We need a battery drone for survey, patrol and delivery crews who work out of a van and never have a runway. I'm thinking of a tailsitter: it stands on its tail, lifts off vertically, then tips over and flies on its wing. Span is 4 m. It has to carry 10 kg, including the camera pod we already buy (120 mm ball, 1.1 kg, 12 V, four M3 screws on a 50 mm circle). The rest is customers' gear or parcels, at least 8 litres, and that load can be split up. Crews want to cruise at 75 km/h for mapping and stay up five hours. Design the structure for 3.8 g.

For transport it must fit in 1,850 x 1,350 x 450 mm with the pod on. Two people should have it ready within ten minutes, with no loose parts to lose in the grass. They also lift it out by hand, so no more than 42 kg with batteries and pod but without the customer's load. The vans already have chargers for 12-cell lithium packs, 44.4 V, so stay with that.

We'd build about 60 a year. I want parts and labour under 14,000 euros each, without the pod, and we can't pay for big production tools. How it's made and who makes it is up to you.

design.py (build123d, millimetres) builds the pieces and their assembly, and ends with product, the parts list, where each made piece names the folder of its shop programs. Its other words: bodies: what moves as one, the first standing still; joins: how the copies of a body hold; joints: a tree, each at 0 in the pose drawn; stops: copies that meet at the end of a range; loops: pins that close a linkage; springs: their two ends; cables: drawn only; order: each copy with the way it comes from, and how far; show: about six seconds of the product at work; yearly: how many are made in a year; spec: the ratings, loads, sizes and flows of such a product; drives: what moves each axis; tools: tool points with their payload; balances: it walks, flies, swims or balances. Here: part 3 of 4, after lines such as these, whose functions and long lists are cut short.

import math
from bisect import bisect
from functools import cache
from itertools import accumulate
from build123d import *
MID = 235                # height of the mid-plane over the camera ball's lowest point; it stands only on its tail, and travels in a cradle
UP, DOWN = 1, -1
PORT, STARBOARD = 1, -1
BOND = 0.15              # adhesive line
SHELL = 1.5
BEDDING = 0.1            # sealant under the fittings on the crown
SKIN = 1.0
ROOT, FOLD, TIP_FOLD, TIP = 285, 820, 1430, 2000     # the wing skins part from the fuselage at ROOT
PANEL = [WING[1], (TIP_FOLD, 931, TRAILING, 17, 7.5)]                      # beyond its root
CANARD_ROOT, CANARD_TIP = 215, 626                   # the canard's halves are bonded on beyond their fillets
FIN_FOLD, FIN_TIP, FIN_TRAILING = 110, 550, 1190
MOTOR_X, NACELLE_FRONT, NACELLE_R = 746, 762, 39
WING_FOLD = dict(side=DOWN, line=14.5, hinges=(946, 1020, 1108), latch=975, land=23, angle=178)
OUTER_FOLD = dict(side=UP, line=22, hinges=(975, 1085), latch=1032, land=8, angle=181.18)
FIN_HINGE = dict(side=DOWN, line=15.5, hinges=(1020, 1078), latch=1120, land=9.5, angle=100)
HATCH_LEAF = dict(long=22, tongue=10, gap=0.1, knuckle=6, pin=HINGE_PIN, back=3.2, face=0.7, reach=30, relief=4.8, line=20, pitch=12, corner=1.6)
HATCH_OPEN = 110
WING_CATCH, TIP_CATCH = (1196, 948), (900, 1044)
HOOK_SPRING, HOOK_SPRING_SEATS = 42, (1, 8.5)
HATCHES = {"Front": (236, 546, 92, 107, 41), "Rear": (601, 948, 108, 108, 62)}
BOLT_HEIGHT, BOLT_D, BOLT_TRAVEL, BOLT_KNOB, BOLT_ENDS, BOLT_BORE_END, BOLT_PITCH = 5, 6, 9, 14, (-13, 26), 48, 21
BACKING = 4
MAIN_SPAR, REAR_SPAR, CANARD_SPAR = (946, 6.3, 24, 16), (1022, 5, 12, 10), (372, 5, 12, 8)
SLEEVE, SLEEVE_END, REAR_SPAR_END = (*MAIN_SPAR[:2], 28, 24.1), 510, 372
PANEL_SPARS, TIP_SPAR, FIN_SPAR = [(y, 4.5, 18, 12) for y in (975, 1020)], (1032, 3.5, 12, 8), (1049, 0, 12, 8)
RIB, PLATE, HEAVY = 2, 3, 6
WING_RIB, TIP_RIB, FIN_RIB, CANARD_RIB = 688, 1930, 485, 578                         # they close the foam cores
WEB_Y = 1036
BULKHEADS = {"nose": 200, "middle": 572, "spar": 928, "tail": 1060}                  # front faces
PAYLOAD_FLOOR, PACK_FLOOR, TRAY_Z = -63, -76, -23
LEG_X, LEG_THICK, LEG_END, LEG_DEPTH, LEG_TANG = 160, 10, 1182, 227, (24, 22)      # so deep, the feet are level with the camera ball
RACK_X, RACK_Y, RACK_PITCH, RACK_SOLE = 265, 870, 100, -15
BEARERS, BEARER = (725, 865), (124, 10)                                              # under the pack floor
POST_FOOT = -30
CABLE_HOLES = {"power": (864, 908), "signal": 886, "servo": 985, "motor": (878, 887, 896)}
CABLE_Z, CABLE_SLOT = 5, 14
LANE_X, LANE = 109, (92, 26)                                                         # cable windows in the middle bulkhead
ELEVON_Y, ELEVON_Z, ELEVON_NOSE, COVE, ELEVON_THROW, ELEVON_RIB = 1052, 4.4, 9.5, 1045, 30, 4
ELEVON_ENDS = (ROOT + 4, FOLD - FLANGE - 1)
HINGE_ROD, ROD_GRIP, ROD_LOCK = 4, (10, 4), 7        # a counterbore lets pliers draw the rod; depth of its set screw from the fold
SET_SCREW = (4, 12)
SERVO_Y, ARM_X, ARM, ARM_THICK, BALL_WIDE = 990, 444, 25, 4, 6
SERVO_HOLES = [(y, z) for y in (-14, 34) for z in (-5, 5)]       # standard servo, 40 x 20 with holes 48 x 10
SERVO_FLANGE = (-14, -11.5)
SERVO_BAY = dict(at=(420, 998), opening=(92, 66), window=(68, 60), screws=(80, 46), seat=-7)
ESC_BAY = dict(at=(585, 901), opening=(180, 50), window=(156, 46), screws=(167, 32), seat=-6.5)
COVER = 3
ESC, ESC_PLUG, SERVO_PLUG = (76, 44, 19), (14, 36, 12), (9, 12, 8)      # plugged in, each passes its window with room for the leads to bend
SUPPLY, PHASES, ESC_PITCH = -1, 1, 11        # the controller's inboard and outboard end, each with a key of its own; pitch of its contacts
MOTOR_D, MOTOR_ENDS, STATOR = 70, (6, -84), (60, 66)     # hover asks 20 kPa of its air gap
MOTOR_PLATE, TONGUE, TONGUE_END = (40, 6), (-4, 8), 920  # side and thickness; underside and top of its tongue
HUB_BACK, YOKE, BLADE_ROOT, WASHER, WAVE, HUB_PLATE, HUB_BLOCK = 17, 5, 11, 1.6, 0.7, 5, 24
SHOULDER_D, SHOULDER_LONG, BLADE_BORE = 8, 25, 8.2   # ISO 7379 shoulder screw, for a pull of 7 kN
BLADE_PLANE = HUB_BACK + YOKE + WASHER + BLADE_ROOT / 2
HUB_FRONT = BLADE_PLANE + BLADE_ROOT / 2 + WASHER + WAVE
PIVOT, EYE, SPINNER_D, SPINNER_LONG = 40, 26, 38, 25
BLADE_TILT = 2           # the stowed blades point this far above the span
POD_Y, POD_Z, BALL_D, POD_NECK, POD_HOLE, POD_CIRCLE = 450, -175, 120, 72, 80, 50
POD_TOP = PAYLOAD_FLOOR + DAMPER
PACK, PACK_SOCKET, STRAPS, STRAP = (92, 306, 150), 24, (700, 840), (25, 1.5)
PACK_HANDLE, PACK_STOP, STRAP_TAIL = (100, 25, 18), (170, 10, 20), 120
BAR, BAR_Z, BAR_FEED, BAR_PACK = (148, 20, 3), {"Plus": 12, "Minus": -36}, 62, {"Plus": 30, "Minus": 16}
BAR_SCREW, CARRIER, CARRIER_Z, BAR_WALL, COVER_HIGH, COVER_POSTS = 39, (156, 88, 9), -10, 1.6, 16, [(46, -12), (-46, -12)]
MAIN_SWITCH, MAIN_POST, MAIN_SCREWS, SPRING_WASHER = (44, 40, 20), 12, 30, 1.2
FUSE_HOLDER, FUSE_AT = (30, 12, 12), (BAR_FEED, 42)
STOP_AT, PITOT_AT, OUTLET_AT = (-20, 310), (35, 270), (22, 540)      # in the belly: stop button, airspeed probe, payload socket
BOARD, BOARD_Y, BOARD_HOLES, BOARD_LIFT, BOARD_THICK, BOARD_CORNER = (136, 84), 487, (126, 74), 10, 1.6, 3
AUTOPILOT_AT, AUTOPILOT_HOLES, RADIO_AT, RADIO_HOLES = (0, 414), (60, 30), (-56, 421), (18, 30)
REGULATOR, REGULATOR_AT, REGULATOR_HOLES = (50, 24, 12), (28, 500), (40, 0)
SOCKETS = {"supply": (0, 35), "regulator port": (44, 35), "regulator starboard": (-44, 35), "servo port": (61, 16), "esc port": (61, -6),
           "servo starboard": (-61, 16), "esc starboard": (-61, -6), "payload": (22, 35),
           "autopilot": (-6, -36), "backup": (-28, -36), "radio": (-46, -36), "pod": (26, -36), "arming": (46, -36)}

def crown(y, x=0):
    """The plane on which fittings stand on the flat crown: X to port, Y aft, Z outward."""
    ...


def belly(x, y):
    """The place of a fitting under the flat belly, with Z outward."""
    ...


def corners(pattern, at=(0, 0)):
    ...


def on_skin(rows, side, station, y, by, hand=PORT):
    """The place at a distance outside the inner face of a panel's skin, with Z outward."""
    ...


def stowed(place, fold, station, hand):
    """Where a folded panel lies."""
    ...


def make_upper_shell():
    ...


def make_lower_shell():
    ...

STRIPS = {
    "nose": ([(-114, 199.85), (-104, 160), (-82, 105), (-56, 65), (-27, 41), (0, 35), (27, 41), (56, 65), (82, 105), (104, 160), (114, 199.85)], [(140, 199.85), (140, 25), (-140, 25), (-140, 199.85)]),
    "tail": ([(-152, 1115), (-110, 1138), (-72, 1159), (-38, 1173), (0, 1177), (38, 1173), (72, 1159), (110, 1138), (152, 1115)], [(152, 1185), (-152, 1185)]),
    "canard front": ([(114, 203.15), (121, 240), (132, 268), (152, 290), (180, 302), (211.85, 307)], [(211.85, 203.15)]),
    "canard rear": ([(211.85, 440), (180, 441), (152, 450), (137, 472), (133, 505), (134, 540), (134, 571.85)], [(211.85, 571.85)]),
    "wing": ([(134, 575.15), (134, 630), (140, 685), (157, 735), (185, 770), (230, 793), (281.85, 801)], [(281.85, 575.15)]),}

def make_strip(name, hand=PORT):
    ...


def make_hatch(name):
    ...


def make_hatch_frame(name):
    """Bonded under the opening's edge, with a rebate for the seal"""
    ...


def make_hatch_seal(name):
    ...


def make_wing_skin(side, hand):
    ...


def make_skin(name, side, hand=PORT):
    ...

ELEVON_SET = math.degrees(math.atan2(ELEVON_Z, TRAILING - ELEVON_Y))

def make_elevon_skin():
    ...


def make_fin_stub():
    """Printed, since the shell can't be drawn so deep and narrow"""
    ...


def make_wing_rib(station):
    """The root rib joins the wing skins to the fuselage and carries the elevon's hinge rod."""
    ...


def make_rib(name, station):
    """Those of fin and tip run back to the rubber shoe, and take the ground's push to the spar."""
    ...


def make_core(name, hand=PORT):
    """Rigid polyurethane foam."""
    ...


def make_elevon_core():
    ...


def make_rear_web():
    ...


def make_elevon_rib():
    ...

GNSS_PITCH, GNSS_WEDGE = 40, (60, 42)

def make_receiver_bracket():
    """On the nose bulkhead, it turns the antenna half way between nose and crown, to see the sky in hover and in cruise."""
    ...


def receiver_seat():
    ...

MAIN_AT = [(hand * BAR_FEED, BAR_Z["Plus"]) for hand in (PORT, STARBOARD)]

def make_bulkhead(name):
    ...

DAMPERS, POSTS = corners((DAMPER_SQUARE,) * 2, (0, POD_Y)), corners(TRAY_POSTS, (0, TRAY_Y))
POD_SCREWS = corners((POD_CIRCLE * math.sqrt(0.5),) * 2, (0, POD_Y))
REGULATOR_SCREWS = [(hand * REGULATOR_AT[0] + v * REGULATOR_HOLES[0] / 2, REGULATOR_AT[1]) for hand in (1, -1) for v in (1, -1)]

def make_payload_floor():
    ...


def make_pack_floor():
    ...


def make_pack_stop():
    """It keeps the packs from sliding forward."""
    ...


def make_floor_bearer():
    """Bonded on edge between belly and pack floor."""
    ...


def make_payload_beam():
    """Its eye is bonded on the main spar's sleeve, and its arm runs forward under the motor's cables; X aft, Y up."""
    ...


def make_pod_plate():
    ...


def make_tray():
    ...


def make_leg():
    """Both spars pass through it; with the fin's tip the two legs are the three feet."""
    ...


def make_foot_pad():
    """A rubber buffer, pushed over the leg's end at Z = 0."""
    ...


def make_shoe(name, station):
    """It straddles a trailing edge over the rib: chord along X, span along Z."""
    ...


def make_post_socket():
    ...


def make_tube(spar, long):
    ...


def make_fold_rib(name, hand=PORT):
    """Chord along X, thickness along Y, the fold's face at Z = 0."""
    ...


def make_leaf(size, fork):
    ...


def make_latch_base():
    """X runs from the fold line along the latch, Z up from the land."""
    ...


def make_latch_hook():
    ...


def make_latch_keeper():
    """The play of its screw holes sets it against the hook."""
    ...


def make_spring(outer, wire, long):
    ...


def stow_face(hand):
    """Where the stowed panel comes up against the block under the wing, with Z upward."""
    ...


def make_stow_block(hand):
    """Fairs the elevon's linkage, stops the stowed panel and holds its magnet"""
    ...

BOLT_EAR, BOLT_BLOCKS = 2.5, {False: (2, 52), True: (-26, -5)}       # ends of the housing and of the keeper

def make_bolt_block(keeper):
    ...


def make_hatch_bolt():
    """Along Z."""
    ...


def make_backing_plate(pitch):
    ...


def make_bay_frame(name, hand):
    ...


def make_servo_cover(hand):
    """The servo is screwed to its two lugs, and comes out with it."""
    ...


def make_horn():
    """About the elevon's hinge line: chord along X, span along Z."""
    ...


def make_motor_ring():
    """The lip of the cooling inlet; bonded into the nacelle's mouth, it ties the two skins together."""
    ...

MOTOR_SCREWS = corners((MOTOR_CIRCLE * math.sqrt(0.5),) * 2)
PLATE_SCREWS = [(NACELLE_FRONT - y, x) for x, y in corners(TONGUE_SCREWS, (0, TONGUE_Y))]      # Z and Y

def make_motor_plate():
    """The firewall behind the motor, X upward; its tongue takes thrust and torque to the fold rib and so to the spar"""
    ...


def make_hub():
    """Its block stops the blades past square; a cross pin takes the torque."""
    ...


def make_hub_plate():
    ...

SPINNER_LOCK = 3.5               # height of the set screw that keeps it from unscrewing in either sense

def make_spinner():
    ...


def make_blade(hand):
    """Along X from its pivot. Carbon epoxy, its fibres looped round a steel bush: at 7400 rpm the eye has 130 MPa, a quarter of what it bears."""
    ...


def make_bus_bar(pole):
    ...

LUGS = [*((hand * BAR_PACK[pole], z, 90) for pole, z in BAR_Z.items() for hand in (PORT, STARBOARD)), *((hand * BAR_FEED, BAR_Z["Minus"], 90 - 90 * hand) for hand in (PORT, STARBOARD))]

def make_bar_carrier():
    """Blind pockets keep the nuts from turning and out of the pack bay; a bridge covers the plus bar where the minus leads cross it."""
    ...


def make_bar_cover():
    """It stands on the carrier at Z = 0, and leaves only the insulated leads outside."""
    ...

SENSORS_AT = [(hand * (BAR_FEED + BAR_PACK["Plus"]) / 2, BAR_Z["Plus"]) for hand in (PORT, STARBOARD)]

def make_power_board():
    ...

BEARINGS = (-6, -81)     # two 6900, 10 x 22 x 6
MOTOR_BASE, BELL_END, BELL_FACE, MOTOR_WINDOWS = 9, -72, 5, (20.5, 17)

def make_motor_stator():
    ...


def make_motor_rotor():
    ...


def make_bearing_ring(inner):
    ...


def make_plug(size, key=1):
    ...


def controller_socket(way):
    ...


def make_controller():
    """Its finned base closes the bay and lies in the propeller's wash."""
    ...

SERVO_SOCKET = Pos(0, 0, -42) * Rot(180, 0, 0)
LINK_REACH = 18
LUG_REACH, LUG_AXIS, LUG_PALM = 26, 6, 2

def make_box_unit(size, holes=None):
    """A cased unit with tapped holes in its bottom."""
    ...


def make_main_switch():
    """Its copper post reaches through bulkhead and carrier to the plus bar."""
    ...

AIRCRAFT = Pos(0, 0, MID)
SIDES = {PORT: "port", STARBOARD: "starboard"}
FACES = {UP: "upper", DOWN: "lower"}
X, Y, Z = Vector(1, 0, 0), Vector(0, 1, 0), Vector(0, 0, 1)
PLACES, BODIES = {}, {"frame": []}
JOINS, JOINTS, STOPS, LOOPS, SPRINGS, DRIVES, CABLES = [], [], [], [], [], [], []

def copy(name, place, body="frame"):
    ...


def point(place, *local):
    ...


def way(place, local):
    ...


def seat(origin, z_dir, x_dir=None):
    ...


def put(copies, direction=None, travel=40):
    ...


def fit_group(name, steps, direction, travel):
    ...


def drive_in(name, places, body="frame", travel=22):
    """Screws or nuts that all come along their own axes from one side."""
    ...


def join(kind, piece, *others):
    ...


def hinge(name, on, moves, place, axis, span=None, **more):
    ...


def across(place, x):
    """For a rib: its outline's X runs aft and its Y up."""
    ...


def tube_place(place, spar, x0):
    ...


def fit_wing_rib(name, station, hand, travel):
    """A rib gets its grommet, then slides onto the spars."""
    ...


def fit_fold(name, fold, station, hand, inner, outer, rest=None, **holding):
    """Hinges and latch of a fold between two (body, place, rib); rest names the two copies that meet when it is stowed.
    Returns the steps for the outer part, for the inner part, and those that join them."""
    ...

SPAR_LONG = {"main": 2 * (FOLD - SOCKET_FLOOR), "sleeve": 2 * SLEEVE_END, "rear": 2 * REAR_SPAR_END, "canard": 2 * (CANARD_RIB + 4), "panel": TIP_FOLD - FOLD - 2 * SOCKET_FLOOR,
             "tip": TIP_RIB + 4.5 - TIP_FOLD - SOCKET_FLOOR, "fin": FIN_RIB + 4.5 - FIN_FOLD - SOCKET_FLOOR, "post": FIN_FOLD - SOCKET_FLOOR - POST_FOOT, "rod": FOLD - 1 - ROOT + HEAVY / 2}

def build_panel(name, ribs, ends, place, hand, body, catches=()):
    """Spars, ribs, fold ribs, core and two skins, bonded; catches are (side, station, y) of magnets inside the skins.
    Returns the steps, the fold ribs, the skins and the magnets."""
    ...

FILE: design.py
def build_bus_bars(wall, face):
    """Each lug is clamped to its bar metal on metal, under a spring washer."""
    linings = [copy("Bulkhead grommet", face * Pos(hand * LANE_X, 0, -PLATE / 2) * Rot(0, 0, 90)) for hand in SIDES]
    top, carrier = face * Pos(0, 0, CARRIER[2]), copy("Bus bar carrier", face)
    bars = {pole: copy(f"{pole} bus bar", top * Pos(0, z)) for pole, z in BAR_Z.items()}
    lugs = [top * Pos(x, z, BAR[2]) * Rot(0, 0, turn) for x, z, turn in LUGS]
    seats = [*(lug * Pos(0, 0, LUG_PALM) for lug in lugs), *(top * Pos(*at, BAR[2]) for at in MAIN_AT)]
    sensors, fuse = [copy("Current sensor", top * Pos(*at, BAR[2])) for at in SENSORS_AT], copy("Fuse holder", face * Pos(FUSE_AT))
    join("glue", bars["Plus"], *sensors)
    join("glue", wall, carrier, fuse)
    return [put(wall), put(linings, -Y, 12), put([carrier, fuse], -Y, 20), put([copy("Main switch", face * Pos(*at, -PLATE)) for at in MAIN_AT], Y, 30),
            drive_in("Button screw M3x16", [top * Pos(x, z + v * MAIN_SCREWS / 2) for x, z in MAIN_AT for v in (1, -1)]),
            put([copy("Nut M5", top * Pos(x, z, -NUT_5[2])) for x, z, _ in LUGS], -Y, 20), put(bars["Plus"], X, 160), put(bars["Minus"], -Y, 30),
            drive_in("Tapping screw 2.9x9.5", [top * Pos(v * BAR_SCREW, BAR_Z["Minus"], BAR[2]) for v in (1, -1)]),
            put([copy("Cable lug", lug) for lug in lugs], -Y, 20), put([copy("Spring washer M5", place) for place in seats], -Y, 20),
            drive_in("Button screw M5x12", [place * Pos(0, 0, SPRING_WASHER) for place in seats]), put(sensors, -Y, 20), put(copy("Bus bar cover", top), -Y, 30),
            drive_in("Tapping screw 2.9x9.5", [top * Pos(*p, COVER_HIGH + BAR_WALL) for p in COVER_POSTS])]


NUT_5, NUT_3 = (5, 8, 4.7), (3, 5.5, 2.4)
BELLY_UNITS = {"Arming switch": (STOP_AT, "Switch nut"), "Airspeed probe": (PITOT_AT, "Probe nut"), "Payload socket": (OUTLET_AT, "Socket nut")}


def build_airframe():
    """Frames and spars go into the lower shell, and the upper shell closes over them."""
    lower = copy("Lower shell", AIRCRAFT)
    legs = [copy("Leg", across(AIRCRAFT, hand * LEG_X)) for hand in SIDES]
    pads = [copy("Foot pad", AIRCRAFT * seat((hand * LEG_X, LEG_END, LEG_TANG[0] / 2 - LEG_DEPTH), Y, Z)) for hand in SIDES]
    steps = [put(lower), put(legs, -Z, 120), put(pads, Y, 30)]
    for name, (at, nut) in BELLY_UNITS.items():
        place = AIRCRAFT * belly(*at)
        steps += [put(copy(name, place), way(place, Z), 40), drive_in(nut, [place * seat(-Z * (SHELL + 2 * BEDDING), -Z)], travel=30)]
    beams = [copy("Payload beam", across(AIRCRAFT, hand * RACK_X)) for hand in SIDES]
    bearers = [copy("Floor bearer", AIRCRAFT * seat((0, y, PACK_FLOOR - PLATE - BOND), -Y, X)) for y in BEARERS]
    strips = [copy("Nose strip", AIRCRAFT), copy("Tail strip", AIRCRAFT), *(copy(f"{name.capitalize()} strip {side}", AIRCRAFT) for name in list(STRIPS)[2:] for side in SIDES.values())]
    steps += [put(beams, Z, 120), put(bearers, Z, 120), *(put(strip, Z, 40) for strip in strips)]
    faces = {name: AIRCRAFT * Plane.XZ.offset(-y).location for name, y in BULKHEADS.items()}
    walls = {name: copy(f"{name.capitalize()} bulkhead", face * Pos(0, 0, -PLATE)) for name, face in faces.items()}

    wedge = AIRCRAFT * Pos(0, BULKHEADS["nose"] - BOND - GNSS_WEDGE[1] / 2, 0) * Rot(0, 0, 180)
    gnss, bracket = wedge * receiver_seat(), copy("Receiver bracket", wedge)
    join("glue", bracket, walls["nose"])
    aerial = [put(bracket), put(copy("Satellite receiver", gnss), way(gnss, Z), 30), drive_in("Button screw M3x8", [gnss * seat((v * GNSS_PITCH / 2, 0, -PLATE), -Z) for v in (1, -1)])]
    nose = fit_group("nose bulkhead", [put(walls["nose"]), *fit_group("satellite receiver", aerial, -Y, 30)], Z, 220)
    wired = fit_group("bus bars", build_bus_bars(walls["middle"], faces["middle"]), Z, 220)
    socket = copy("Post socket", AIRCRAFT * Pos(0, FIN_SPAR[0], POST_FOOT - 4))
    steps += [put([walls["spar"], walls["tail"]], Z, 220), put(socket, Z, 120)]

    floor, pack_floor = copy("Payload floor", AIRCRAFT * Pos(0, 0, PAYLOAD_FLOOR - PLATE)), copy("Pack floor", AIRCRAFT * Pos(0, 0, PACK_FLOOR - PLATE))
    nuts = [copy("Floor nut", AIRCRAFT * seat((*p, PAYLOAD_FLOOR - PLATE), -Z)) for p in DAMPERS + POSTS]
    join("press", floor, *nuts)
    steps += fit_group("payload floor", [
        put(floor), put(nuts, -Z, 10), put([copy("Damper", AIRCRAFT * Pos(*p, PAYLOAD_FLOOR)) for p in DAMPERS] + [copy("Tray post", AIRCRAFT * Pos(*p, PAYLOAD_FLOOR)) for p in POSTS], Z, 20),
        put(copy("Pod plate", AIRCRAFT * Pos(0, 0, POD_TOP)), Z, 50),
        drive_in("Button screw M3x8", [AIRCRAFT * Pos(*p, POD_TOP + PLATE) for p in DAMPERS])], Z, 220)
    stop = copy("Pack stop", AIRCRAFT * Plane.XZ.offset(PACK[1] + 1 - BULKHEADS["spar"]).location * Pos(0, PACK_FLOOR + PACK_STOP[2] / 2))
    tails = [copy("Strap tail", strap_place(y)) for y in STRAPS]
    join("glue", pack_floor, stop, *bearers, *tails)
    join("glue", lower, *bearers, *beams)
    steps += [*fit_group("pack floor", [put(pack_floor), put(stop, Z, 30), put(tails, -Z, 130)], Z, 220), *nose, *wired]

    canard_spar = copy("Canard spar", tube_place(AIRCRAFT, CANARD_SPAR, -SPAR_LONG["canard"] / 2))
    canard_ribs = {hand: [copy(name, across(AIRCRAFT, hand * x)) for name, x in (("Canard root rib", CANARD_ROOT), ("Canard rib 1", CANARD_RIB))] for hand in SIDES}
    steps += fit_group("canard spar", [put(canard_spar), *(put(rib, hand * X, 400) for hand, ribs in canard_ribs.items() for rib in ribs)], Z, 60)
    main, *spars = (copy(name, tube_place(AIRCRAFT, spar, -SPAR_LONG[long] / 2)) for name, spar, long in (("Main spar", MAIN_SPAR, "main"), ("Main spar sleeve", SLEEVE, "sleeve"), ("Rear spar", REAR_SPAR, "rear")))
    join("glue", main, spars[0])
    join("glue", spars[0], *beams)
    steps += [put(spars[0], X, 850), put(main, X, 1400), put(spars[1], X, 700)]

    upper = copy("Upper shell", AIRCRAFT)
    lid = [put(upper)]
    for name, (front, rear, _, _, hinge_x) in HATCHES.items():
        frame = copy(f"{name} hatch frame", AIRCRAFT)
        backing = [copy("Hinge backing plate", AIRCRAFT * crown(front, v * hinge_x).location * Pos(0, -HATCH_LEAF["line"], BACKED)) for v in (1, -1)]
        backing.append(copy("Bolt backing plate", AIRCRAFT * crown(rear).location * Pos(0, HATCH_LEAF["line"], BACKED)))
        join("glue", upper, frame, *backing)
        lid += [put(frame, -Z, 120), put(backing, -Z, 120)]
    roots = {}
    for hand in SIDES:
        roots[hand], sliding = fit_wing_rib("Root rib", ROOT, hand, 560)
        steps += sliding
    steps += fit_group("upper shell", lid, Z, 220)

    for shell in (lower, upper):
        join("glue", shell, *(wall for name, wall in walls.items() if shell == lower or name != "spar"), *roots.values(), *(ribs[0] for ribs in canard_ribs.values()), *strips)
    join("glue", lower, upper, *legs, floor, pack_floor)
    for leg, pad in zip(legs, pads):
        join("glue", leg, pad, *spars, walls["spar"], walls["tail"])
    for spar in spars:
        join("glue", spar, *roots.values())
    for hand, ribs in canard_ribs.items():
        skins = [copy(f"Canard skin {FACES[side]} {SIDES[hand]}", AIRCRAFT) for side in (DOWN, UP)]
        core = copy(f"Canard core {SIDES[hand]}", AIRCRAFT)
        for piece in (canard_spar, *skins):
            join("glue", piece, *ribs, core)
        join("glue", *skins)
        steps += [put(core, Z, 40), *(put(skin, side * Z, 40) for skin, side in zip(skins, (DOWN, UP)))]
    join("glue", floor, walls["nose"], walls["middle"])
    join("glue", pack_floor, walls["middle"], walls["spar"])
    join("glue", socket, walls["tail"])
    return steps, {UP: upper, DOWN: lower}, [main, *spars], roots, socket


def strap_place(y):
    return AIRCRAFT * Pos(0, y, PACK_FLOOR + (PACK[2] - PLATE) / 2)


BACKED = -BEDDING - SHELL - BACKING - 0.05


def build_wing(hand, spars, root):
    """Rib, web, core, skins, motor ring and fold rib of one side of the centre wing."""
    side = SIDES[hand]
    rib, sliding = fit_wing_rib("Wing rib 1", WING_RIB, hand, 160)
    web = copy("Rear web", AIRCRAFT * seat((0, WEB_Y + RIB / 2, 0), -hand * Y, hand * X))
    end = copy(f"Wing fold rib {side}", across(AIRCRAFT, hand * FOLD))
    skins = [copy(f"Wing skin {FACES[s]} {side}", AIRCRAFT) for s in (DOWN, UP)]
    motor_ring, core = copy("Motor ring", nacelle_mouth(hand)), copy(f"Wing core {side}", AIRCRAFT)
    underside = [put(skins[0])]
    for name, bay in (("servo", SERVO_BAY), ("esc", ESC_BAY)):
        frame = copy(f"{'Servo' if name == 'servo' else 'Controller'} bay frame {side}", AIRCRAFT)
        inserts = [copy("Insert M3", AIRCRAFT * seat((hand * x, y, bay["seat"]), -Z)) for x, y in corners(bay["screws"], bay["at"])]
        join("press", frame, *inserts)       # the knurled inserts are set hot
        join("glue", frame, skins[0])
        underside += fit_group(f"{name} frame {side}", [put(frame), put(inserts, -Z, 12)], Z, 50)
    for skin in skins:
        join("glue", skin, root, rib, web, end, motor_ring, core)
    join("glue", *skins)
    join("glue", spars[0], rib, end)
    join("glue", core, *spars)
    return [*sliding, put(web, Y, 40), put(end, hand * X, 100), put(core, Z, 50),
            *fit_group(f"lower wing skin {side}", underside, -Z, 80), put(skins[1], Z, 80), put(motor_ring, -Y, 30)], end


def nacelle_mouth(hand):
    return AIRCRAFT * seat((hand * MOTOR_X, NACELLE_FRONT, 0), -Y, Z)


def build_elevon(hand):
    """The elevon on its rod, the servo on its cover, and the pushrod between them."""
    side = SIDES[hand]
    elevon, crank, link = f"elevon {side}", f"servo arm {side}", f"pushrod {side}"
    middle, line = sum(ELEVON_ENDS) / 2, AIRCRAFT * Pos(0, ELEVON_Y, ELEVON_Z)
    set_line = line * Rot(-ELEVON_SET, 0, 0)
    skins = [copy("Elevon skin", set_line * Pos(hand * middle, 0) * Rot(0, turn, 0), elevon) for turn in (180, 0)]
    proud = ELEVON_RIB / 2 - 0.7
    ribs = [copy("Elevon rib", across(set_line, hand * x), elevon) for x in (ELEVON_ENDS[0] + proud, ELEVON_ENDS[1] - proud)]
    core = copy("Elevon core", set_line * Pos(hand * middle, 0), elevon)
    horn = copy("Horn", across(line, hand * ARM_X), elevon)
    rod = copy("Elevon hinge rod", line * seat(hand * X * (FOLD - 1), -hand * X))
    for skin in skins:
        join("glue", skin, *ribs, core)
    join("glue", skins[0], skins[1], horn)
    steps = [*fit_group(elevon, [put(skins[0]), put(core, Z, 30), put(ribs, Z, 30), put(skins[1], Z, 30), put(horn, -Z, 30)], Y, 140), put(rod, hand * X, 560),
             drive_in("Set screw M4x12", [line * seat((hand * (FOLD - ROD_LOCK), 0, -HINGE_ROD / 2 - SET_SCREW[1]), -Z)])]

    shaft = Vector(hand * ARM_X, SERVO_Y, ELEVON_Z)
    mount = AIRCRAFT * seat(shaft, hand * X, -hand * Z)
    cover, case, arm = copy(f"Servo cover {side}", AIRCRAFT), copy("Servo", mount), copy("Servo arm", AIRCRAFT * seat(shaft, hand * X, -Z), crank)
    plug = copy("Servo plug", mount * SERVO_SOCKET)
    join("press", plug, case)
    steps += [*fit_group(f"servo {side}", [put(cover), put([case, arm], Z, 50), drive_in("Tapping screw 2.9x9.5", [mount * Pos(z, y, SERVO_FLANGE[1]) for y, z in SERVO_HOLES]),
                                           put(plug, -hand * X, 12)], -Z, 50),
              drive_in("Button screw M3x8", [AIRCRAFT * seat((hand * x, y, SERVO_BAY["seat"] - COVER), -Z) for x, y in corners(SERVO_BAY["screws"], SERVO_BAY["at"])])]

    eyes = [AIRCRAFT * seat((hand * (ARM_X + ARM_THICK / 2 + BALL_WIDE / 2), y, ELEVON_Z - ARM), hand * X, v * Y) for y, v in ((SERVO_Y, 1), (ELEVON_Y, -1))]
    pushrod = [put(copy("Pushrod", eyes[0] * seat(X * (ELEVON_Y - SERVO_Y + PUSHROD) / 2, X), link)),
               *(drive_in("Nut M3", [eye * seat(X * LINK_REACH, -X) * Pos(0, 0, -NUT_3[2])], link) for eye in eyes),
               *(put([copy("Ball link", eye, link), copy("Ball link ball", eye, body)], way(eye, -X), 20) for eye, body in zip(eyes, (crank, elevon)))]
    steps += fit_group(link, pushrod, -Z, 30)
    for eye, body in zip(eyes, (crank, elevon)):
        steps += [drive_in("Button screw M3x16", [eye * Pos(0, 0, BALL_WIDE / 2)], body), drive_in("Lock nut M3", [eye * seat(-Z * (BALL_WIDE / 2 + ARM_THICK), -Z)], body, 10)]

    hinge(f"servo {side}", "frame", crank, AIRCRAFT * Pos(shaft), X, [-ELEVON_THROW, ELEVON_THROW],
          after={f"wing fold {side}": WING_FOLD["angle"], "fin fold": FIN_HINGE["angle"]})      # stowed, the panel lies close under the elevon and the fin over it
    hinge(link, crank, link, eyes[0], hand * Z)
    hinge(elevon, "frame", elevon, line * Pos(hand * middle, 0), X)
    LOOPS.append({"between": [link, elevon], "at": point(eyes[1]), "axis": [1, 0, 0]})
    DRIVES.append({"joint": f"servo {side}", "by": [case, arm], "rated": 2, "peak": 5, "speed": 460})
    return steps


PUSHROD = 45
BLADE_STOP, BLADE_CLOSE = 112, 14        # from straight out to the hub's block; from stowed to the other blade


def build_propeller(hand):
    """Controller, motor, hub and folding blades of one side."""
    side, mouth, bay = SIDES[hand], nacelle_mouth(hand), ESC_BAY
    rotor_body = f"rotor {side}"
    base = AIRCRAFT * Pos(hand * bay["at"][0], bay["at"][1], bay["seat"]) * Rot(0, 0, 90 - 90 * hand)
    controller = copy("Motor controller", base)
    plugs = {v: copy(name, base * controller_socket(v)) for v, name in ((PHASES, "Controller plug"), (SUPPLY, "Controller supply plug"))}
    join("press", controller, *plugs.values())
    wiring = [*fit_group(f"controller {side}", [put(controller), *(put(plug, hand * v * X, 12) for v, plug in plugs.items())], -Z, 50),
              drive_in("Button screw M3x8", [AIRCRAFT * seat((hand * x, y, bay["seat"] - COVER), -Z) for x, y in corners(bay["screws"], bay["at"])])]
    stator, rotor = copy("Motor stator", mouth), copy("Motor rotor", mouth, rotor_body)
    rings = [copy(name, mouth * Pos(0, 0, z), body) for z in BEARINGS for name, body in (("Motor bearing outer ring", "frame"), ("Motor bearing inner ring", rotor_body))]
    back = MOTOR_ENDS[1] - MOTOR_PLATE[1]
    steps = [*fit_group(f"motor {side}", [put([stator, rotor, *rings]), put(copy("Motor plate", mouth), Y, 30),
                                          drive_in("Cap screw M5x12", [mouth * seat((*p, back), -Z) for p in MOTOR_SCREWS])], -Y, 180),
             drive_in("Countersunk screw M5x20", [mouth * seat((TONGUE[0], y, z), -X) for z, y in PLATE_SCREWS], travel=40), *wiring]

    hub, pivots = copy("Hub", mouth, rotor_body), [mouth * Pos(v * PIVOT, 0) for v in (1, -1)]
    washers = [[copy("Blade washer", p * Pos(0, 0, z), rotor_body) for p in pivots] for z in (HUB_BACK + YOKE, HUB_FRONT - WAVE - WASHER)]
    waves = [copy("Wave washer", p * Pos(0, 0, HUB_FRONT - WAVE), rotor_body) for p in pivots]
    blades = []
    for k, (pivot, opening) in enumerate(zip(pivots, (BLADE_TILT - 90, BLADE_TILT + 90))):
        name = f"blade {side} {k + 1}"
        blades.append(copy(f"Blade {side}", pivot * Pos(0, 0, BLADE_PLANE) * Rot(0, 0, hand * (90 - BLADE_TILT)), name))
        turn = math.copysign(1, opening)
        hinge(name, rotor_body, name, pivot * Pos(0, 0, BLADE_PLANE), turn * hand * Z, [-BLADE_CLOSE, abs(opening) + BLADE_STOP], holds_by=[washers[1][k], blades[k]])
    pin = copy("Hub pin", mouth * seat((0, -HUB_BLOCK / 2, BLADE_PLANE), Y), rotor_body)
    join("press", pin, hub)
    nose = mouth * Pos(0, 0, HUB_FRONT + HUB_PLATE) * Rot(0, 0, -90 * hand)
    steps += [*fit_group(f"propeller {side}", [put(hub), put(washers[0], -Y, 20), put(blades, -Y, 40), put(washers[1], -Y, 20), put(waves, -Y, 20),
                                               put(copy("Hub plate", mouth, rotor_body), -Y, 30),
                                               drive_in("Blade bolt", [p * Pos(0, 0, HUB_FRONT + HUB_PLATE) for p in pivots], rotor_body, 45),
                                               *(drive_in(name, [p * seat(Z * (HUB_FRONT + HUB_PLATE - SHOULDER_LONG - z), -Z) for p in pivots], rotor_body) for name, z in (("Washer M6", 0), ("Lock nut M6", WASHER)))], -Y, 60),
              put(pin, hand * X, 40), drive_in("Spinner", [nose], rotor_body),
              drive_in("Set screw M4x12", [nose * seat((4 + SET_SCREW[1], 0, SPINNER_LOCK), X)], rotor_body)]
    hinge(f"propeller {side}", "frame", rotor_body, mouth, hand * Z)
    DRIVES.append({"joint": f"propeller {side}", "by": [stator, rotor], "rated": 8.5, "peak": 12, "speed": 7400 * 6})
    return steps


def build_outer_wing(hand, end):
    """Panel and tip panel, folded like a Z and hung under the centre wing."""
    side = SIDES[hand]
    middle = stowed(AIRCRAFT, WING_FOLD, FOLD, hand)
    outer = stowed(middle, OUTER_FOLD, TIP_FOLD, hand)
    panel, (panel_root, panel_end), skins, magnets = build_panel("panel", (), ("panel root", "panel end"), middle, hand, f"panel {side}", [(DOWN, *WING_CATCH), (UP, *TIP_CATCH)])
    tip, (tip_root,), tip_skins, tip_magnets = build_panel("tip", (TIP_RIB,), ("tip",), outer, hand, f"tip {side}", [(UP, 2 * TIP_FOLD - TIP_CATCH[0], TIP_CATCH[1])])
    bumper = copy("Stow bumper", middle * on_skin(PANEL, UP, *TIP_CATCH, SKIN + 0.1, hand) * Rot(180, 0, 0), f"panel {side}")
    block, magnet = copy(f"Stow block {side}", AIRCRAFT), copy("Stow magnet", AIRCRAFT * stow_face(hand))
    shoe = copy("Tip pad", across(outer, hand * TIP_RIB), f"tip {side}")
    join("glue", shoe, *tip_skins)
    join("glue", bumper, skins[1])
    join("glue", block, magnet, f"Wing skin lower {side}-1")

    # The aircraft is stood on its tail to open its wings
    on_panel, on_wing, hanging = fit_fold(f"wing fold {side}", WING_FOLD, FOLD, hand, ("frame", AIRCRAFT, end), (f"panel {side}", middle, panel_root),
                                          [skins[0], block], holds_by=[magnets[DOWN], magnet])
    on_tip, on_end, joining = fit_fold(f"tip fold {side}", OUTER_FOLD, TIP_FOLD, hand, (f"panel {side}", middle, panel_end), (f"tip {side}", outer, tip_root),
                                       [tip_skins[1], bumper], holds_by=[tip_magnets[UP], magnets[UP]])
    steps = [*panel, put(bumper, way(middle, Z), 20), *on_end, *on_panel, {"group": f"tip {side}", "steps": [*tip, put(shoe, Y, 25), *on_tip]}, {"put": [f"@tip {side}"], "path": [way(middle, 8 * hand * X), way(middle, 80 * Z)]}, *joining]
    return [*on_wing, *fit_group(f"stow block {side}", [put(block), put(magnet, way(stow_face(hand), -Z), 20)], -Z, 30),
            {"group": f"outer wing {side}", "steps": steps}, {"put": [f"@outer wing {side}"], "path": [[8 * hand, 0, 0], [0, 0, -120]]}, *hanging]


def build_fin(upper, socket):
    upright_fin = AIRCRAFT * Rot(0, -90, 0)
    folded = stowed(upright_fin, FIN_HINGE, FIN_FOLD, PORT)
    post, stub = copy("Fin post", AIRCRAFT * Pos(0, FIN_SPAR[0], POST_FOOT)), copy("Fin stub", AIRCRAFT)
    cap = copy("Stub fold rib", across(upright_fin, FIN_FOLD))
    join("glue", post, socket, cap)
    join("glue", stub, upper, cap)
    fin, (root,), skins, _ = build_panel("fin", (FIN_RIB,), ("fin",), folded, PORT, "fin")
    pad = copy("Fin pad", across(folded, FIN_RIB), "fin")
    join("glue", pad, *skins)
    on_fin, on_stub, joining = fit_fold("fin fold", FIN_HINGE, FIN_FOLD, PORT, ("frame", upright_fin, cap), ("fin", folded, root), holds_by="hand")
    return [put(post, Z, 150), put(stub, Z, 120), put(cap, Z, 60), *on_stub, *fit_group("fin", [*fin, put(pad, Y, 25), *on_fin], Z, 80), *joining]


AUTOPILOT, RADIO, GNSS, SENSOR = (70, 40, 22), (28, 40, 16), (54, 54, 16), (12, 20, 8)
TRAY_TOP = TRAY_Z + RIB


def build_equipment():
    """Pod, avionics tray and packs."""
    ball = AIRCRAFT * Pos(0, POD_Y, POD_Z)
    pod = [copy("Pod base", AIRCRAFT * Pos(0, POD_Y)), copy("Pod yoke", ball, "pod yoke"), copy("Pod ball", ball, "pod ball"),
           *(copy(name, ball, "pod ball") for name in ("Zoom lens", "Thermal lens", "Range finder lens"))]
    hinge("pan", "frame", "pod yoke", ball, Z, [-160, 160])
    hinge("tilt", "pod yoke", "pod ball", ball, X, [-20, 100])
    DRIVES.extend([{"joint": "pan", "by": pod[:2], "rated": 0.15, "peak": 0.3, "speed": 120}, {"joint": "tilt", "by": pod[1:3], "rated": 0.1, "peak": 0.2, "speed": 120}])
    steps = [put(pod, -Z, 80), drive_in("Button screw M3x8", [AIRCRAFT * Pos(*p, POD_TOP + PLATE) for p in POD_SCREWS])]

    top, posts = AIRCRAFT * Pos(0, 0, TRAY_TOP), corners(BOARD_HOLES, (0, BOARD_Y))
    tray, regulators = copy("Avionics tray", AIRCRAFT * Pos(0, 0, TRAY_Z)), [copy("Servo regulator", AIRCRAFT * seat((hand * REGULATOR_AT[0], REGULATOR_AT[1], TRAY_Z), -Z, X)) for hand in SIDES]
    steps += fit_group("avionics", [
        put(tray), put(regulators, -Z, 30), drive_in("Button screw M3x6", [top * Pos(p) for p in REGULATOR_SCREWS]),
        put([copy("Autopilot", top * Pos(AUTOPILOT_AT)), copy("Radio", top * Pos(RADIO_AT)), *(copy("Board spacer", top * Pos(p)) for p in posts)], Z, 30),
        drive_in("Button screw M3x6", [AIRCRAFT * seat((*p, TRAY_Z), -Z) for p in posts + corners(AUTOPILOT_HOLES, AUTOPILOT_AT) + corners(RADIO_HOLES, RADIO_AT)]),
        put(copy("Power board", top * Pos(0, BOARD_Y, BOARD_LIFT)), Z, 30),
        drive_in("Button screw M3x6", [top * Pos(*p, BOARD_LIFT + BOARD_THICK) for p in posts])], Z, 180)
    steps.append(drive_in("Button screw M3x6", [top * Pos(p) for p in POSTS]))

    bays = [AIRCRAFT * Pos(hand * PACK_X, BULKHEADS["spar"] - PACK[1] / 2, PACK_FLOOR) for hand in SIDES]
    packs = [copy("Battery pack", bay) for bay in bays]
    straps = [copy("Pack strap", strap_place(y)) for y in STRAPS]
    plugs = [copy("Pack plug", bay * Pos(0, PACK_SOCKET - PACK[1] / 2, PACK[2])) for bay in bays]
    for k, (pack, plug, strap) in enumerate(zip(packs, plugs, straps), 1):
        join("press", plug, pack)        # it holds by its sprung contacts and its latch
        join("tie", strap, *packs)       # its cam buckle draws it tight over the packs
        join("snap", strap, f"Strap tail-{k}")
    return steps + [put(packs, Z, 220), put(straps, Z, 80), put(plugs, Z, 60)]


PACK_X = PACK[0] / 2 + 1

def build_hatch(name):
    front, rear, _, _, hinge_x = HATCHES[name]
    body, slide, leaf = f"{name.lower()} hatch", f"{name.lower()} bolt", HATCH_LEAF
    hatch, seal = copy(f"{name} hatch", AIRCRAFT, body), copy(f"{name} hatch seal", AIRCRAFT)
    join("glue", seal, f"{name} hatch frame-1")
    seams, back = [AIRCRAFT * crown(front, v * hinge_x).location for v in (1, -1)], AIRCRAFT * crown(rear).location
    backing = [copy("Hinge backing plate", s * Pos(0, leaf["line"], BACKED), body) for s in seams] + [copy("Bolt backing plate", back * Pos(0, -leaf["line"], BACKED), body)]
    join("glue", hatch, *backing)

    latch = back * Rot(0, 0, -90)
    bore = latch * seat(Z * BOLT_HEIGHT, X, Z)
    housing, bolt, spring = copy("Bolt housing", latch, body), copy("Hatch bolt", bore, slide), copy("Bolt spring", bore * Pos(0, 0, BOLT_ENDS[1]), body)
    knob = copy("Bolt knob", latch * Pos(BOLT_KNOB, 0, BOLT_HEIGHT - 2.5), slide)
    join("press", knob, bolt)
    unit = [put(housing), put(spring, way(latch, -X), 60), put(bolt, way(latch, -X), 40), put(knob, way(latch, Z), 20)]
    steps = [put(seal, Z, 40),
             *fit_group(body, [put(hatch), put(backing, -Z, 50), *fit_group(slide, unit, way(latch, Z), 30),
                               drive_in("Button screw M3x8", [latch * Pos(leaf["line"], v * BOLT_PITCH / 2, BOLT_EAR) for v in (1, -1)], body)], Z, 60),
             put(copy("Bolt keeper", latch), way(latch, -X), 12),
             drive_in("Button screw M3x8", [latch * Pos(-leaf["line"], v * BOLT_PITCH / 2, BOLT_EAR) for v in (1, -1)])]
    for k, seam in enumerate(seams):
        line = seam * Pos(0, 0, leaf["back"])
        fork, tongue = copy("Hatch hinge fork", line * seat((0, 0, 0), -Y, Z)), copy("Hatch hinge tongue", line * seat((0, 0, 0), Y, Z), body)
        pin = copy("Hatch hinge pin", line * seat(-X * leaf["long"] / 2, X))
        join("press", pin, fork)
        steps += fit_group(f"{body} hinge {k + 1}", [put(fork), put(tongue, way(seam, Y), 20), put(pin, X, 30)], way(seam, Z), 30)
        steps += [drive_in("Button screw M3x8", [line * Pos(v * leaf["pitch"] / 2, u * leaf["line"], -leaf["face"]) for v in (1, -1)], on) for u, on in ((-1, "frame"), (1, body))]
    hinge(body, "frame", body, line, X, [0, HATCH_OPEN], after={slide: BOLT_TRAVEL}, holds_by="hand")
    JOINTS.append({"name": slide, "type": "slide", "on": body, "moves": slide, "at": point(bore), "axis": way(bore, Z), "range": [0, BOLT_TRAVEL]})
    STOPS.extend([{"joint": body, "at": 0, "between": [hatch, seal]}, {"joint": body, "at": HATCH_OPEN, "between": [tongue, fork]},
                  *({"joint": slide, "at": at, "between": [knob, housing]} for at in (0, BOLT_TRAVEL))])
    SPRINGS.append({"copy": spring, "from": [body, point(bore, 0, 0, BOLT_BORE_END)], "to": [slide, point(bore, 0, 0, BOLT_ENDS[1])]})
    return steps


def build_aircraft():
    steps, shells, spars, roots, socket = build_airframe()
    ends = {}
    for hand in SIDES:
        wing, ends[hand] = build_wing(hand, spars, roots[hand])
        steps += wing + build_elevon(hand) + build_propeller(hand)
    steps += build_equipment()
    for name in HATCHES:
        steps += build_hatch(name)
    steps += build_fin(shells[UP], socket)
    for hand in SIDES:
        steps += build_outer_wing(hand, ends[hand])
    return steps


ORDER = build_aircraft()


# ---------------------------------------------------------------- harness

def cable(d, colour, *course, hand=PORT):
    """A cable on the airframe through (point, heading) pairs, given for port."""
    CABLES.append({"d": d, "finish": f"{colour} rubber",
                   "through": [["frame", [hand * x, y, z + MID], [hand * u, v, w]] for (x, y, z), (u, v, w) in course]})


def socket(name, dx=0, dy=0):
    x, y = SOCKETS[name]
    return (x + dx, BOARD_Y + y + dy, TRAY_TOP + BOARD_LIFT + BOARD_THICK + 2)


def lay_harness():
    aft, fore, out, inward, up, down = (0, 1, 0), (0, -1, 0), (1, 0, 0), (-1, 0, 0), (0, 0, 1), (0, 0, -1)
    bar_y = BULKHEADS["middle"] - CARRIER[2] - BAR[2]
    lug_y, plug_y, plug_z = bar_y - LUG_AXIS, BULKHEADS["spar"] - PACK[1] + PACK_SOCKET - 20, PACK_FLOOR + PACK[2] + 7
    esc_y, (esc_in, esc_out) = ESC_BAY["at"][1], (ESC_BAY["at"][0] + v * (ESC[0] / 2 + ESC_PLUG[0]) for v in (-1, 1))
    pilot_top, lane, switch_y, switch_x = TRAY_TOP + AUTOPILOT[2], 112, BULKHEADS["middle"] + PLATE + MAIN_SWITCH[2] / 2, BAR_FEED + MAIN_SWITCH[0] / 2
    feeds = {"Plus": [((switch_x, switch_y, BAR_Z["Plus"]), out), ((lane, switch_y + 28, BAR_Z["Plus"]), aft)],
             "Minus": [((BAR_FEED + LUG_REACH, lug_y, BAR_Z["Minus"]), out), ((lane + 2, lug_y + 26, BAR_Z["Minus"]), aft)]}
    regulator_x, regulator_y, regulator_z = REGULATOR_AT[0] + REGULATOR[0] / 2, REGULATOR_AT[1], TRAY_Z - REGULATOR[2] / 2
    for hand, side in SIDES.items():
        # Both controllers are alike and face inboard, so plus lies ahead to port and behind to starboard; the signal lead runs between the poles
        for pole, colour, pin, turn, contact in (("Plus", "red", 7, 12, -hand), ("Minus", "black", -7, -1, hand)):
            x, z, hole, end = BAR_PACK[pole], BAR_Z[pole], CABLE_HOLES["power"][contact > 0], contact * ESC_PITCH
            cable(8, colour, ((PACK_X + pin, plug_y, plug_z), fore), ((x + 4, lug_y + 31, plug_z), (-0.35, -1, 0)), ((x, lug_y, plug_z - 31), down), ((x, lug_y, z + LUG_REACH), down), hand=hand)
            cable(8, colour, *feeds[pole], ((lane, hole - 148, z), aft), ((lane, hole - 42, turn), aft), ((lane + 42, hole, (turn + CABLE_Z) / 2), out), ((ROOT, hole, CABLE_Z), out),
                  ((360, 871 + end, CABLE_Z), out), ((440, esc_y + end, CABLE_Z), out), ((esc_in, esc_y + end, CABLE_Z), out), hand=hand)      # the bow lets the controller down
        for k, hole, z in zip((1, 0, -1), CABLE_HOLES["motor"], (10.5, 3.3, -2.7)):
            cable(8, "black", ((esc_out, esc_y - ESC_PITCH * k, CABLE_Z), out), ((WING_RIB - 4, hole, CABLE_Z), out), ((WING_RIB + 4, hole, CABLE_Z), out),
                  ((713, hole - 12 - 2 * k, z), (1, -1.2, 0)), *(((MOTOR_X - 27, NACELLE_FRONT - MOTOR_ENDS[1] - deep, 8.1 * k), fore) for deep in (0, MOTOR_BASE)), hand=hand)
        course = [((106, 573, 38), aft), ((106, 860, 36), aft), ((lane, BULKHEADS["spar"], 28), aft), ((lane + 2, 955, 26), aft),
                  *(((rib, CABLE_HOLES["servo"], CABLE_Z), out) for rib in (LEG_X, ROOT)), ((320, 999, CABLE_Z), out), ((352, 976, CABLE_Z), out), ((ARM_X - 42 - SERVO_PLUG[0], SERVO_Y, ELEVON_Z), out)]
        for k, colour in ((-1, "red"), (0, "brown"), (1, "orange")):
            start = [(socket("servo port"), up), ((84, 530, 36), (0.7, 1, 0))] if k > 0 else [((regulator_x, regulator_y - 2 + 3 * k, regulator_z), out), ((96, 504 + 3 * k, -14), up), ((104, 540, 38 - 2.4 * k), aft)]
            cable(2.3 if k < 1 else 1.5, colour, *start, *((Vector(p) - Z * 2.4 * k, heading) for p, heading in course), hand=hand)
        cable(3, "grey", (socket("regulator port"), up), ((72, 518, 14), out), ((98, 514, -12), down), ((80, 508, regulator_z - 1), inward), ((regulator_x, regulator_y + 7, regulator_z), inward), hand=hand)
        cable(3, "white", (socket("esc port"), up), ((92, 510, 24), (0.7, 1, 0)), ((114, 573, 28), aft), ((114, 842, 26), aft), ((165, CABLE_HOLES["signal"], 14), (1, 0, -0.2)),
              ((ROOT, CABLE_HOLES["signal"], CABLE_Z), out), ((360, 871, CABLE_Z), out), ((440, esc_y, CABLE_Z), out), ((esc_in, esc_y, CABLE_Z), out), hand=hand)
        cable(2, "yellow", (socket("esc port", 0, 4), up), ((88, 512, 20), (0.6, 1, 0)), ((103, 573, 26), aft), ((switch_x, switch_y, 26), inward), hand=hand)
        cable(2, "grey", ((SENSORS_AT[0][0], bar_y - SENSOR[2], BAR_Z["Plus"]), fore), ((SENSORS_AT[0][0], 540, BAR_Z["Plus"]), fore), ((36, 500, 34), fore), ((26, 440, 30), (0, -1, -0.3)), ((26, 416, pilot_top), down), hand=hand)
    fuse_y = BULKHEADS["middle"] - FUSE_HOLDER[2]
    cable(3, "red", ((BAR_FEED, bar_y - 4, BAR_Z["Plus"] + 4), up), ((BAR_FEED, bar_y - 4, 28), up), ((BAR_FEED, fuse_y + 1.5, FUSE_AT[1] - FUSE_HOLDER[1] / 2), (0, 0.5, 1)))
    cable(3, "red", ((FUSE_AT[0] - 8, fuse_y, FUSE_AT[1]), fore), ((30, 532, 36), (-1, -0.4, 0)), (socket("supply", 2), down))
    cable(3, "black", ((-BAR_PACK["Minus"], bar_y - 6, BAR_Z["Minus"]), fore), ((-BAR_PACK["Minus"], 546, BAR_Z["Minus"]), fore), ((-12, 538, -22), up), ((-8, 538, 2), up),
          ((-5, 530, 11), fore), (socket("supply", -2), down))
    for name, d, end in (("autopilot", 4, (-6, 422, pilot_top)), ("backup", 3, (-22, 422, pilot_top)), ("radio", 3, (-54, 426, TRAY_TOP + RADIO[2]))):
        start = socket(name)
        cable(d, "grey", (start, up), (((start[0] + end[0]) / 2, (start[1] + end[1]) / 2, 16), fore), (end, down))
    cable(2, "grey", ((-54, 408, TRAY_TOP + RADIO[2]), up), ((-41, 407, 14), out), ((-28, 406, pilot_top), down))
    cable(4, "black", (socket("pod"), up), ((52, 441, 20), (1, -0.2, 0)), ((74, 443, -8), down), ((74, 443, -24), down), ((56, 448, -39), inward), ((16, POD_Y, -35), inward), ((0, POD_Y, POD_TOP), down))
    cable(3, "blue", ((-4, POD_Y - 4, POD_TOP), up), ((-22, 424, -36), (-0.6, -1, 0)), ((-48, 390, -35), (-0.4, -1, 0)), ((RADIO_AT[0], 376, -24), up), ((RADIO_AT[0], 390, -12), aft),
          ((RADIO_AT[0], RADIO_AT[1] - RADIO[1] / 2, -12), aft))
    stop, probe, outlet = (tuple((belly(*at) * Pos(0, 0, -deep)).position) for at, deep in ((STOP_AT, 26), (PITOT_AT, 22), (OUTLET_AT, 10)))
    for dx in (-2.2, 0, 2.2):
        cable(1.5, "yellow", *((Vector(p) + X * dx, heading) for p, heading in ((socket("arming"), up), ((50, 430, 16), fore), ((44, 384, -8), (-0.4, -1, -0.4)), ((8, 345, -22), (-0.8, -1, 0)), (stop, down))))
    cable(3, "grey", (probe, up), ((30, 300, -25), aft), ((-10, 370, -12), aft), ((-10, AUTOPILOT_AT[1] - AUTOPILOT[1] / 2, -12), aft))
    cable(3, "black", (socket("payload"), up), ((22, 531, 8), aft), ((22, 540, -6), down), (outlet, down))
    cable(3, "grey", ((20, AUTOPILOT_AT[1] - AUTOPILOT[1] / 2, -12), fore), ((40, 360, -12), (1, -1, 0)), ((100, 300, 10), fore), ((68, BULKHEADS["nose"] + 4, 28), (-0.4, -1, 0)),
          ((GNSS[0] / 2, BULKHEADS["nose"] - GNSS_WEDGE[1] / 2 - 6, GNSS_WEDGE[1] / 2 + 6), inward))


lay_harness()

LATCH_SPRING = (6, 0.5, HOOK_SPRING_SEATS[1] - HOOK_SPRING_SEATS[0])     # outside, wire, fitted length
BOLT_SPRING = (5.5, 0.5, BOLT_BORE_END - BOLT_ENDS[1])

if __name__ == "__main__":
    assembly = Compound(children=[
        *[place * make_upper_shell() for place in PLACES["Upper shell"]],  # Upper shell
        *[place * make_lower_shell() for place in PLACES["Lower shell"]],  # Lower shell
        *[place * make_hatch("Front") for place in PLACES["Front hatch"]],  # Front hatch
        *[place * make_hatch_frame("Front") for place in PLACES["Front hatch frame"]],  # Front hatch frame
        *[place * make_hatch_seal("Front") for place in PLACES["Front hatch seal"]],  # Front hatch seal
        *[place * make_hatch("Rear") for place in PLACES["Rear hatch"]],  # Rear hatch
        *[place * make_hatch_frame("Rear") for place in PLACES["Rear hatch frame"]],  # Rear hatch frame
        *[place * make_hatch_seal("Rear") for place in PLACES["Rear hatch seal"]],  # Rear hatch seal
        *[place * make_wing_skin(UP, PORT) for place in PLACES["Wing skin upper port"]],  # Wing skin upper port
        *[place * make_skin("panel", UP, PORT) for place in PLACES["Panel skin upper port"]],  # Panel skin upper port
        *[place * make_skin("tip", UP, PORT) for place in PLACES["Tip skin upper port"]],  # Tip skin upper port
        *[place * make_skin("canard", UP, PORT) for place in PLACES["Canard skin upper port"]],  # Canard skin upper port
        *[place * make_wing_skin(DOWN, PORT) for place in PLACES["Wing skin lower port"]],  # Wing skin lower port
        *[place * make_skin("panel", DOWN, PORT) for place in PLACES["Panel skin lower port"]],  # Panel skin lower port
        *[place * make_skin("tip", DOWN, PORT) for place in PLACES["Tip skin lower port"]],  # Tip skin lower port
        *[place * make_skin("canard", DOWN, PORT) for place in PLACES["Canard skin lower port"]],  # Canard skin lower port
        *[place * make_wing_skin(UP, STARBOARD) for place in PLACES["Wing skin upper starboard"]],  # Wing skin upper starboard
        *[place * make_skin("panel", UP, STARBOARD) for place in PLACES["Panel skin upper starboard"]],  # Panel skin upper starboard
        *[place * make_skin("tip", UP, STARBOARD) for place in PLACES["Tip skin upper starboard"]],  # Tip skin upper starboard
        *[place * make_skin("canard", UP, STARBOARD) for place in PLACES["Canard skin upper starboard"]],  # Canard skin upper starboard
        *[place * make_wing_skin(DOWN, STARBOARD) for place in PLACES["Wing skin lower starboard"]],  # Wing skin lower starboard
        *[place * make_skin("panel", DOWN, STARBOARD) for place in PLACES["Panel skin lower starboard"]],  # Panel skin lower starboard
        *[place * make_skin("tip", DOWN, STARBOARD) for place in PLACES["Tip skin lower starboard"]],  # Tip skin lower starboard
        *[place * make_skin("canard", DOWN, STARBOARD) for place in PLACES["Canard skin lower starboard"]],  # Canard skin lower starboard
        *[place * make_skin("fin", UP) for place in PLACES["Fin skin upper"]],  # Fin skin upper
        *[place * make_skin("fin", DOWN) for place in PLACES["Fin skin lower"]],  # Fin skin lower
        *[place * make_elevon_skin() for place in PLACES["Elevon skin"]],  # Elevon skin
        *[place * make_fin_stub() for place in PLACES["Fin stub"]],  # Fin stub
        *[place * make_rib("canard", CANARD_ROOT) for place in PLACES["Canard root rib"]],  # Canard root rib
        *[place * make_wing_rib(ROOT) for place in PLACES["Root rib"]],  # Root rib
        *[place * make_wing_rib(WING_RIB) for place in PLACES["Wing rib 1"]],  # Wing rib 1
        *[place * make_rib("tip", TIP_RIB) for place in PLACES["Tip rib 1"]],  # Tip rib 1
        *[place * make_rib("fin", FIN_RIB) for place in PLACES["Fin rib 1"]],  # Fin rib 1
        *[place * make_rib("canard", CANARD_RIB) for place in PLACES["Canard rib 1"]],  # Canard rib 1
        *[place * make_core("wing", PORT) for place in PLACES["Wing core port"]],  # Wing core port
        *[place * make_core("wing", STARBOARD) for place in PLACES["Wing core starboard"]],  # Wing core starboard
        *[place * make_core("panel", PORT) for place in PLACES["Panel core port"]],  # Panel core port
        *[place * make_core("panel", STARBOARD) for place in PLACES["Panel core starboard"]],  # Panel core starboard
        *[place * make_core("tip", PORT) for place in PLACES["Tip core port"]],  # Tip core port
        *[place * make_core("tip", STARBOARD) for place in PLACES["Tip core starboard"]],  # Tip core starboard
        *[place * make_core("canard", PORT) for place in PLACES["Canard core port"]],  # Canard core port
        *[place * make_core("canard", STARBOARD) for place in PLACES["Canard core starboard"]],  # Canard core starboard
        *[place * make_core("fin") for place in PLACES["Fin core"]],  # Fin core
        *[place * make_elevon_core() for place in PLACES["Elevon core"]],  # Elevon core
        *[place * make_strip("nose") for place in PLACES["Nose strip"]],  # Nose strip
        *[place * make_strip("tail") for place in PLACES["Tail strip"]],  # Tail strip
        *[place * make_strip("canard front", PORT) for place in PLACES["Canard front strip port"]],  # Canard front strip port
        *[place * make_strip("canard front", STARBOARD) for place in PLACES["Canard front strip starboard"]],  # Canard front strip starboard
        *[place * make_strip("canard rear", PORT) for place in PLACES["Canard rear strip port"]],  # Canard rear strip port
        *[place * make_strip("canard rear", STARBOARD) for place in PLACES["Canard rear strip starboard"]],  # Canard rear strip starboard
        *[place * make_strip("wing", PORT) for place in PLACES["Wing strip port"]],  # Wing strip port
        *[place * make_strip("wing", STARBOARD) for place in PLACES["Wing strip starboard"]],  # Wing strip starboard
        *[place * make_bulkhead("nose") for place in PLACES["Nose bulkhead"]],  # Nose bulkhead
        *[place * make_bulkhead("middle") for place in PLACES["Middle bulkhead"]],  # Middle bulkhead
        *[place * make_bulkhead("spar") for place in PLACES["Spar bulkhead"]],  # Spar bulkhead
        *[place * make_bulkhead("tail") for place in PLACES["Tail bulkhead"]],  # Tail bulkhead
        *[place * make_rear_web() for place in PLACES["Rear web"]],  # Rear web
        *[place * make_elevon_rib() for place in PLACES["Elevon rib"]],  # Elevon rib
        *[place * make_payload_floor() for place in PLACES["Payload floor"]],  # Payload floor
        *[place * make_pack_floor() for place in PLACES["Pack floor"]],  # Pack floor
        *[place * make_pack_stop() for place in PLACES["Pack stop"]],  # Pack stop
        *[place * make_floor_bearer() for place in PLACES["Floor bearer"]],  # Floor bearer
        *[place * make_payload_beam() for place in PLACES["Payload beam"]],  # Payload beam
        *[place * make_receiver_bracket() for place in PLACES["Receiver bracket"]],  # Receiver bracket
        *[place * make_pod_plate() for place in PLACES["Pod plate"]],  # Pod plate
        *[place * make_tray() for place in PLACES["Avionics tray"]],  # Avionics tray
        *[place * make_leg() for place in PLACES["Leg"]],  # Leg
        *[place * make_foot_pad() for place in PLACES["Foot pad"]],  # Foot pad
        *[place * make_shoe("fin", FIN_RIB) for place in PLACES["Fin pad"]],  # Fin pad
        *[place * make_shoe("tip", TIP_RIB) for place in PLACES["Tip pad"]],  # Tip pad
        *[place * make_post_socket() for place in PLACES["Post socket"]],  # Post socket
        *[place * make_tube(MAIN_SPAR, SPAR_LONG["main"]) for place in PLACES["Main spar"]],  # Main spar
        *[place * make_tube(SLEEVE, SPAR_LONG["sleeve"]) for place in PLACES["Main spar sleeve"]],  # Main spar sleeve
        *[place * make_tube(REAR_SPAR, SPAR_LONG["rear"]) for place in PLACES["Rear spar"]],  # Rear spar
        *[place * make_tube(CANARD_SPAR, SPAR_LONG["canard"]) for place in PLACES["Canard spar"]],  # Canard spar
        *[place * make_tube(PANEL_SPARS[0], SPAR_LONG["panel"]) for place in PLACES["Panel spar"]],  # Panel spar
        *[place * make_tube(TIP_SPAR, SPAR_LONG["tip"]) for place in PLACES["Tip spar"]],  # Tip spar
        *[place * make_tube(FIN_SPAR, SPAR_LONG["fin"]) for place in PLACES["Fin spar"]],  # Fin spar
        *[place * make_tube(FIN_SPAR, SPAR_LONG["post"]) for place in PLACES["Fin post"]],  # Fin post
        *[place * make_tube((0, 0, HINGE_ROD, 0), SPAR_LONG["rod"]) for place in PLACES["Elevon hinge rod"]],  # Elevon hinge rod
        *[place * make_fold_rib("wing", PORT) for place in PLACES["Wing fold rib port"]],  # Wing fold rib port
        *[place * make_fold_rib("wing", STARBOARD) for place in PLACES["Wing fold rib starboard"]],  # Wing fold rib starboard
        *[place * make_fold_rib("panel root", PORT) for place in PLACES["Panel root fold rib port"]],  # Panel root fold rib port
        *[place * make_fold_rib("panel root", STARBOARD) for place in PLACES["Panel root fold rib starboard"]],  # Panel root fold rib starboard
        *[place * make_fold_rib("panel end", PORT) for place in PLACES["Panel end fold rib port"]],  # Panel end fold rib port
        *[place * make_fold_rib("panel end", STARBOARD) for place in PLACES["Panel end fold rib starboard"]],  # Panel end fold rib starboard
        *[place * make_fold_rib("tip", PORT) for place in PLACES["Tip fold rib port"]],  # Tip fold rib port
        *[place * make_fold_rib("tip", STARBOARD) for place in PLACES["Tip fold rib starboard"]],  # Tip fold rib starboard
        *[place * make_fold_rib("stub") for place in PLACES["Stub fold rib"]],  # Stub fold rib
        *[place * make_fold_rib("fin") for place in PLACES["Fin fold rib"]],  # Fin fold rib
        *[place * make_leaf("fold", True) for place in PLACES["Fold hinge fork"]],  # Fold hinge fork
        *[place * make_leaf("fold", False) for place in PLACES["Fold hinge tongue"]],  # Fold hinge tongue
        *[place * make_leaf("spar", True) for place in PLACES["Spar hinge fork"]],  # Spar hinge fork
        *[place * make_leaf("spar", False) for place in PLACES["Spar hinge tongue"]],  # Spar hinge tongue
        *[place * make_leaf("hatch", True) for place in PLACES["Hatch hinge fork"]],  # Hatch hinge fork
        *[place * make_leaf("hatch", False) for place in PLACES["Hatch hinge tongue"]],  # Hatch hinge tongue
        *[place * make_leaf("fin", False) for place in PLACES["Fin hinge tongue"]],  # Fin hinge tongue
        *[place * make_latch_base() for place in PLACES["Latch base"]],  # Latch base
        *[place * make_latch_hook() for place in PLACES["Latch hook"]],  # Latch hook
        *[place * make_latch_keeper() for place in PLACES["Latch keeper"]],  # Latch keeper
        *[place * make_spring(*LATCH_SPRING) for place in PLACES["Latch spring"]],  # Latch spring
        *[place * make_bolt_block(False) for place in PLACES["Bolt housing"]],  # Bolt housing
        *[place * make_bolt_block(True) for place in PLACES["Bolt keeper"]],  # Bolt keeper
        *[place * make_hatch_bolt() for place in PLACES["Hatch bolt"]],  # Hatch bolt
        *[place * make_spring(*BOLT_SPRING) for place in PLACES["Bolt spring"]],  # Bolt spring
        *[place * make_backing_plate(HATCH_LEAF["pitch"]) for place in PLACES["Hinge backing plate"]],  # Hinge backing plate
        *[place * make_backing_plate(BOLT_PITCH) for place in PLACES["Bolt backing plate"]],  # Bolt backing plate
        *[place * make_bay_frame("servo", PORT) for place in PLACES["Servo bay frame port"]],  # Servo bay frame port
        *[place * make_bay_frame("esc", PORT) for place in PLACES["Controller bay frame port"]],  # Controller bay frame port
        *[place * make_servo_cover(PORT) for place in PLACES["Servo cover port"]],  # Servo cover port
        *[place * make_blade(PORT) for place in PLACES["Blade port"]],  # Blade port
        *[place * make_bay_frame("servo", STARBOARD) for place in PLACES["Servo bay frame starboard"]],  # Servo bay frame starboard
        *[place * make_bay_frame("esc", STARBOARD) for place in PLACES["Controller bay frame starboard"]],  # Controller bay frame starboard
        *[place * make_servo_cover(STARBOARD) for place in PLACES["Servo cover starboard"]],  # Servo cover starboard
        *[place * make_blade(STARBOARD) for place in PLACES["Blade starboard"]],  # Blade starboard
        *[place * make_stow_block(PORT) for place in PLACES["Stow block port"]],  # Stow block port
        *[place * make_stow_block(STARBOARD) for place in PLACES["Stow block starboard"]],  # Stow block starboard
        *[place * make_horn() for place in PLACES["Horn"]],  # Horn
        *[place * make_motor_ring() for place in PLACES["Motor ring"]],  # Motor ring
        *[place * make_motor_plate() for place in PLACES["Motor plate"]],  # Motor plate
        *[place * make_hub() for place in PLACES["Hub"]],  # Hub
        *[place * make_hub_plate() for place in PLACES["Hub plate"]],  # Hub plate
        *[place * make_spinner() for place in PLACES["Spinner"]],  # Spinner
        *[place * make_bus_bar("Plus") for place in PLACES["Plus bus bar"]],  # Plus bus bar
        *[place * make_bus_bar("Minus") for place in PLACES["Minus bus bar"]],  # Minus bus bar
        *[place * make_bar_carrier() for place in PLACES["Bus bar carrier"]],  # Bus bar carrier
        *[place * make_bar_cover() for place in PLACES["Bus bar cover"]],  # Bus bar cover
        *[place * make_power_board() for place in PLACES["Power board"]],  # Power board
        *[place * make_motor_stator() for place in PLACES["Motor stator"]],  # Motor stator
        *[place * make_motor_rotor() for place in PLACES["Motor rotor"]],  # Motor rotor
        *[place * make_bearing_ring(False) for place in PLACES["Motor bearing outer ring"]],  # Motor bearing outer ring
        *[place * make_bearing_ring(True) for place in PLACES["Motor bearing inner ring"]],  # Motor bearing inner ring
        *[place * make_controller() for place in PLACES["Motor controller"]],  # Motor controller
        *[place * make_plug(ESC_PLUG, PHASES) for place in PLACES["Controller plug"]],  # Controller plug
        *[place * make_plug(ESC_PLUG, SUPPLY) for place in PLACES["Controller supply plug"]],  # Controller supply plug
        *[place * make_main_switch() for place in PLACES["Main switch"]],  # Main switch
        *[place * make_box_unit(FUSE_HOLDER) for place in PLACES["Fuse holder"]],  # Fuse holder
        *[place * make_box_unit(REGULATOR, REGULATOR_HOLES) for place in PLACES["Servo regulator"]],  # Servo regulator
        *[place * make_plug(SERVO_PLUG) for place in PLACES["Servo plug"]],  # Servo plug
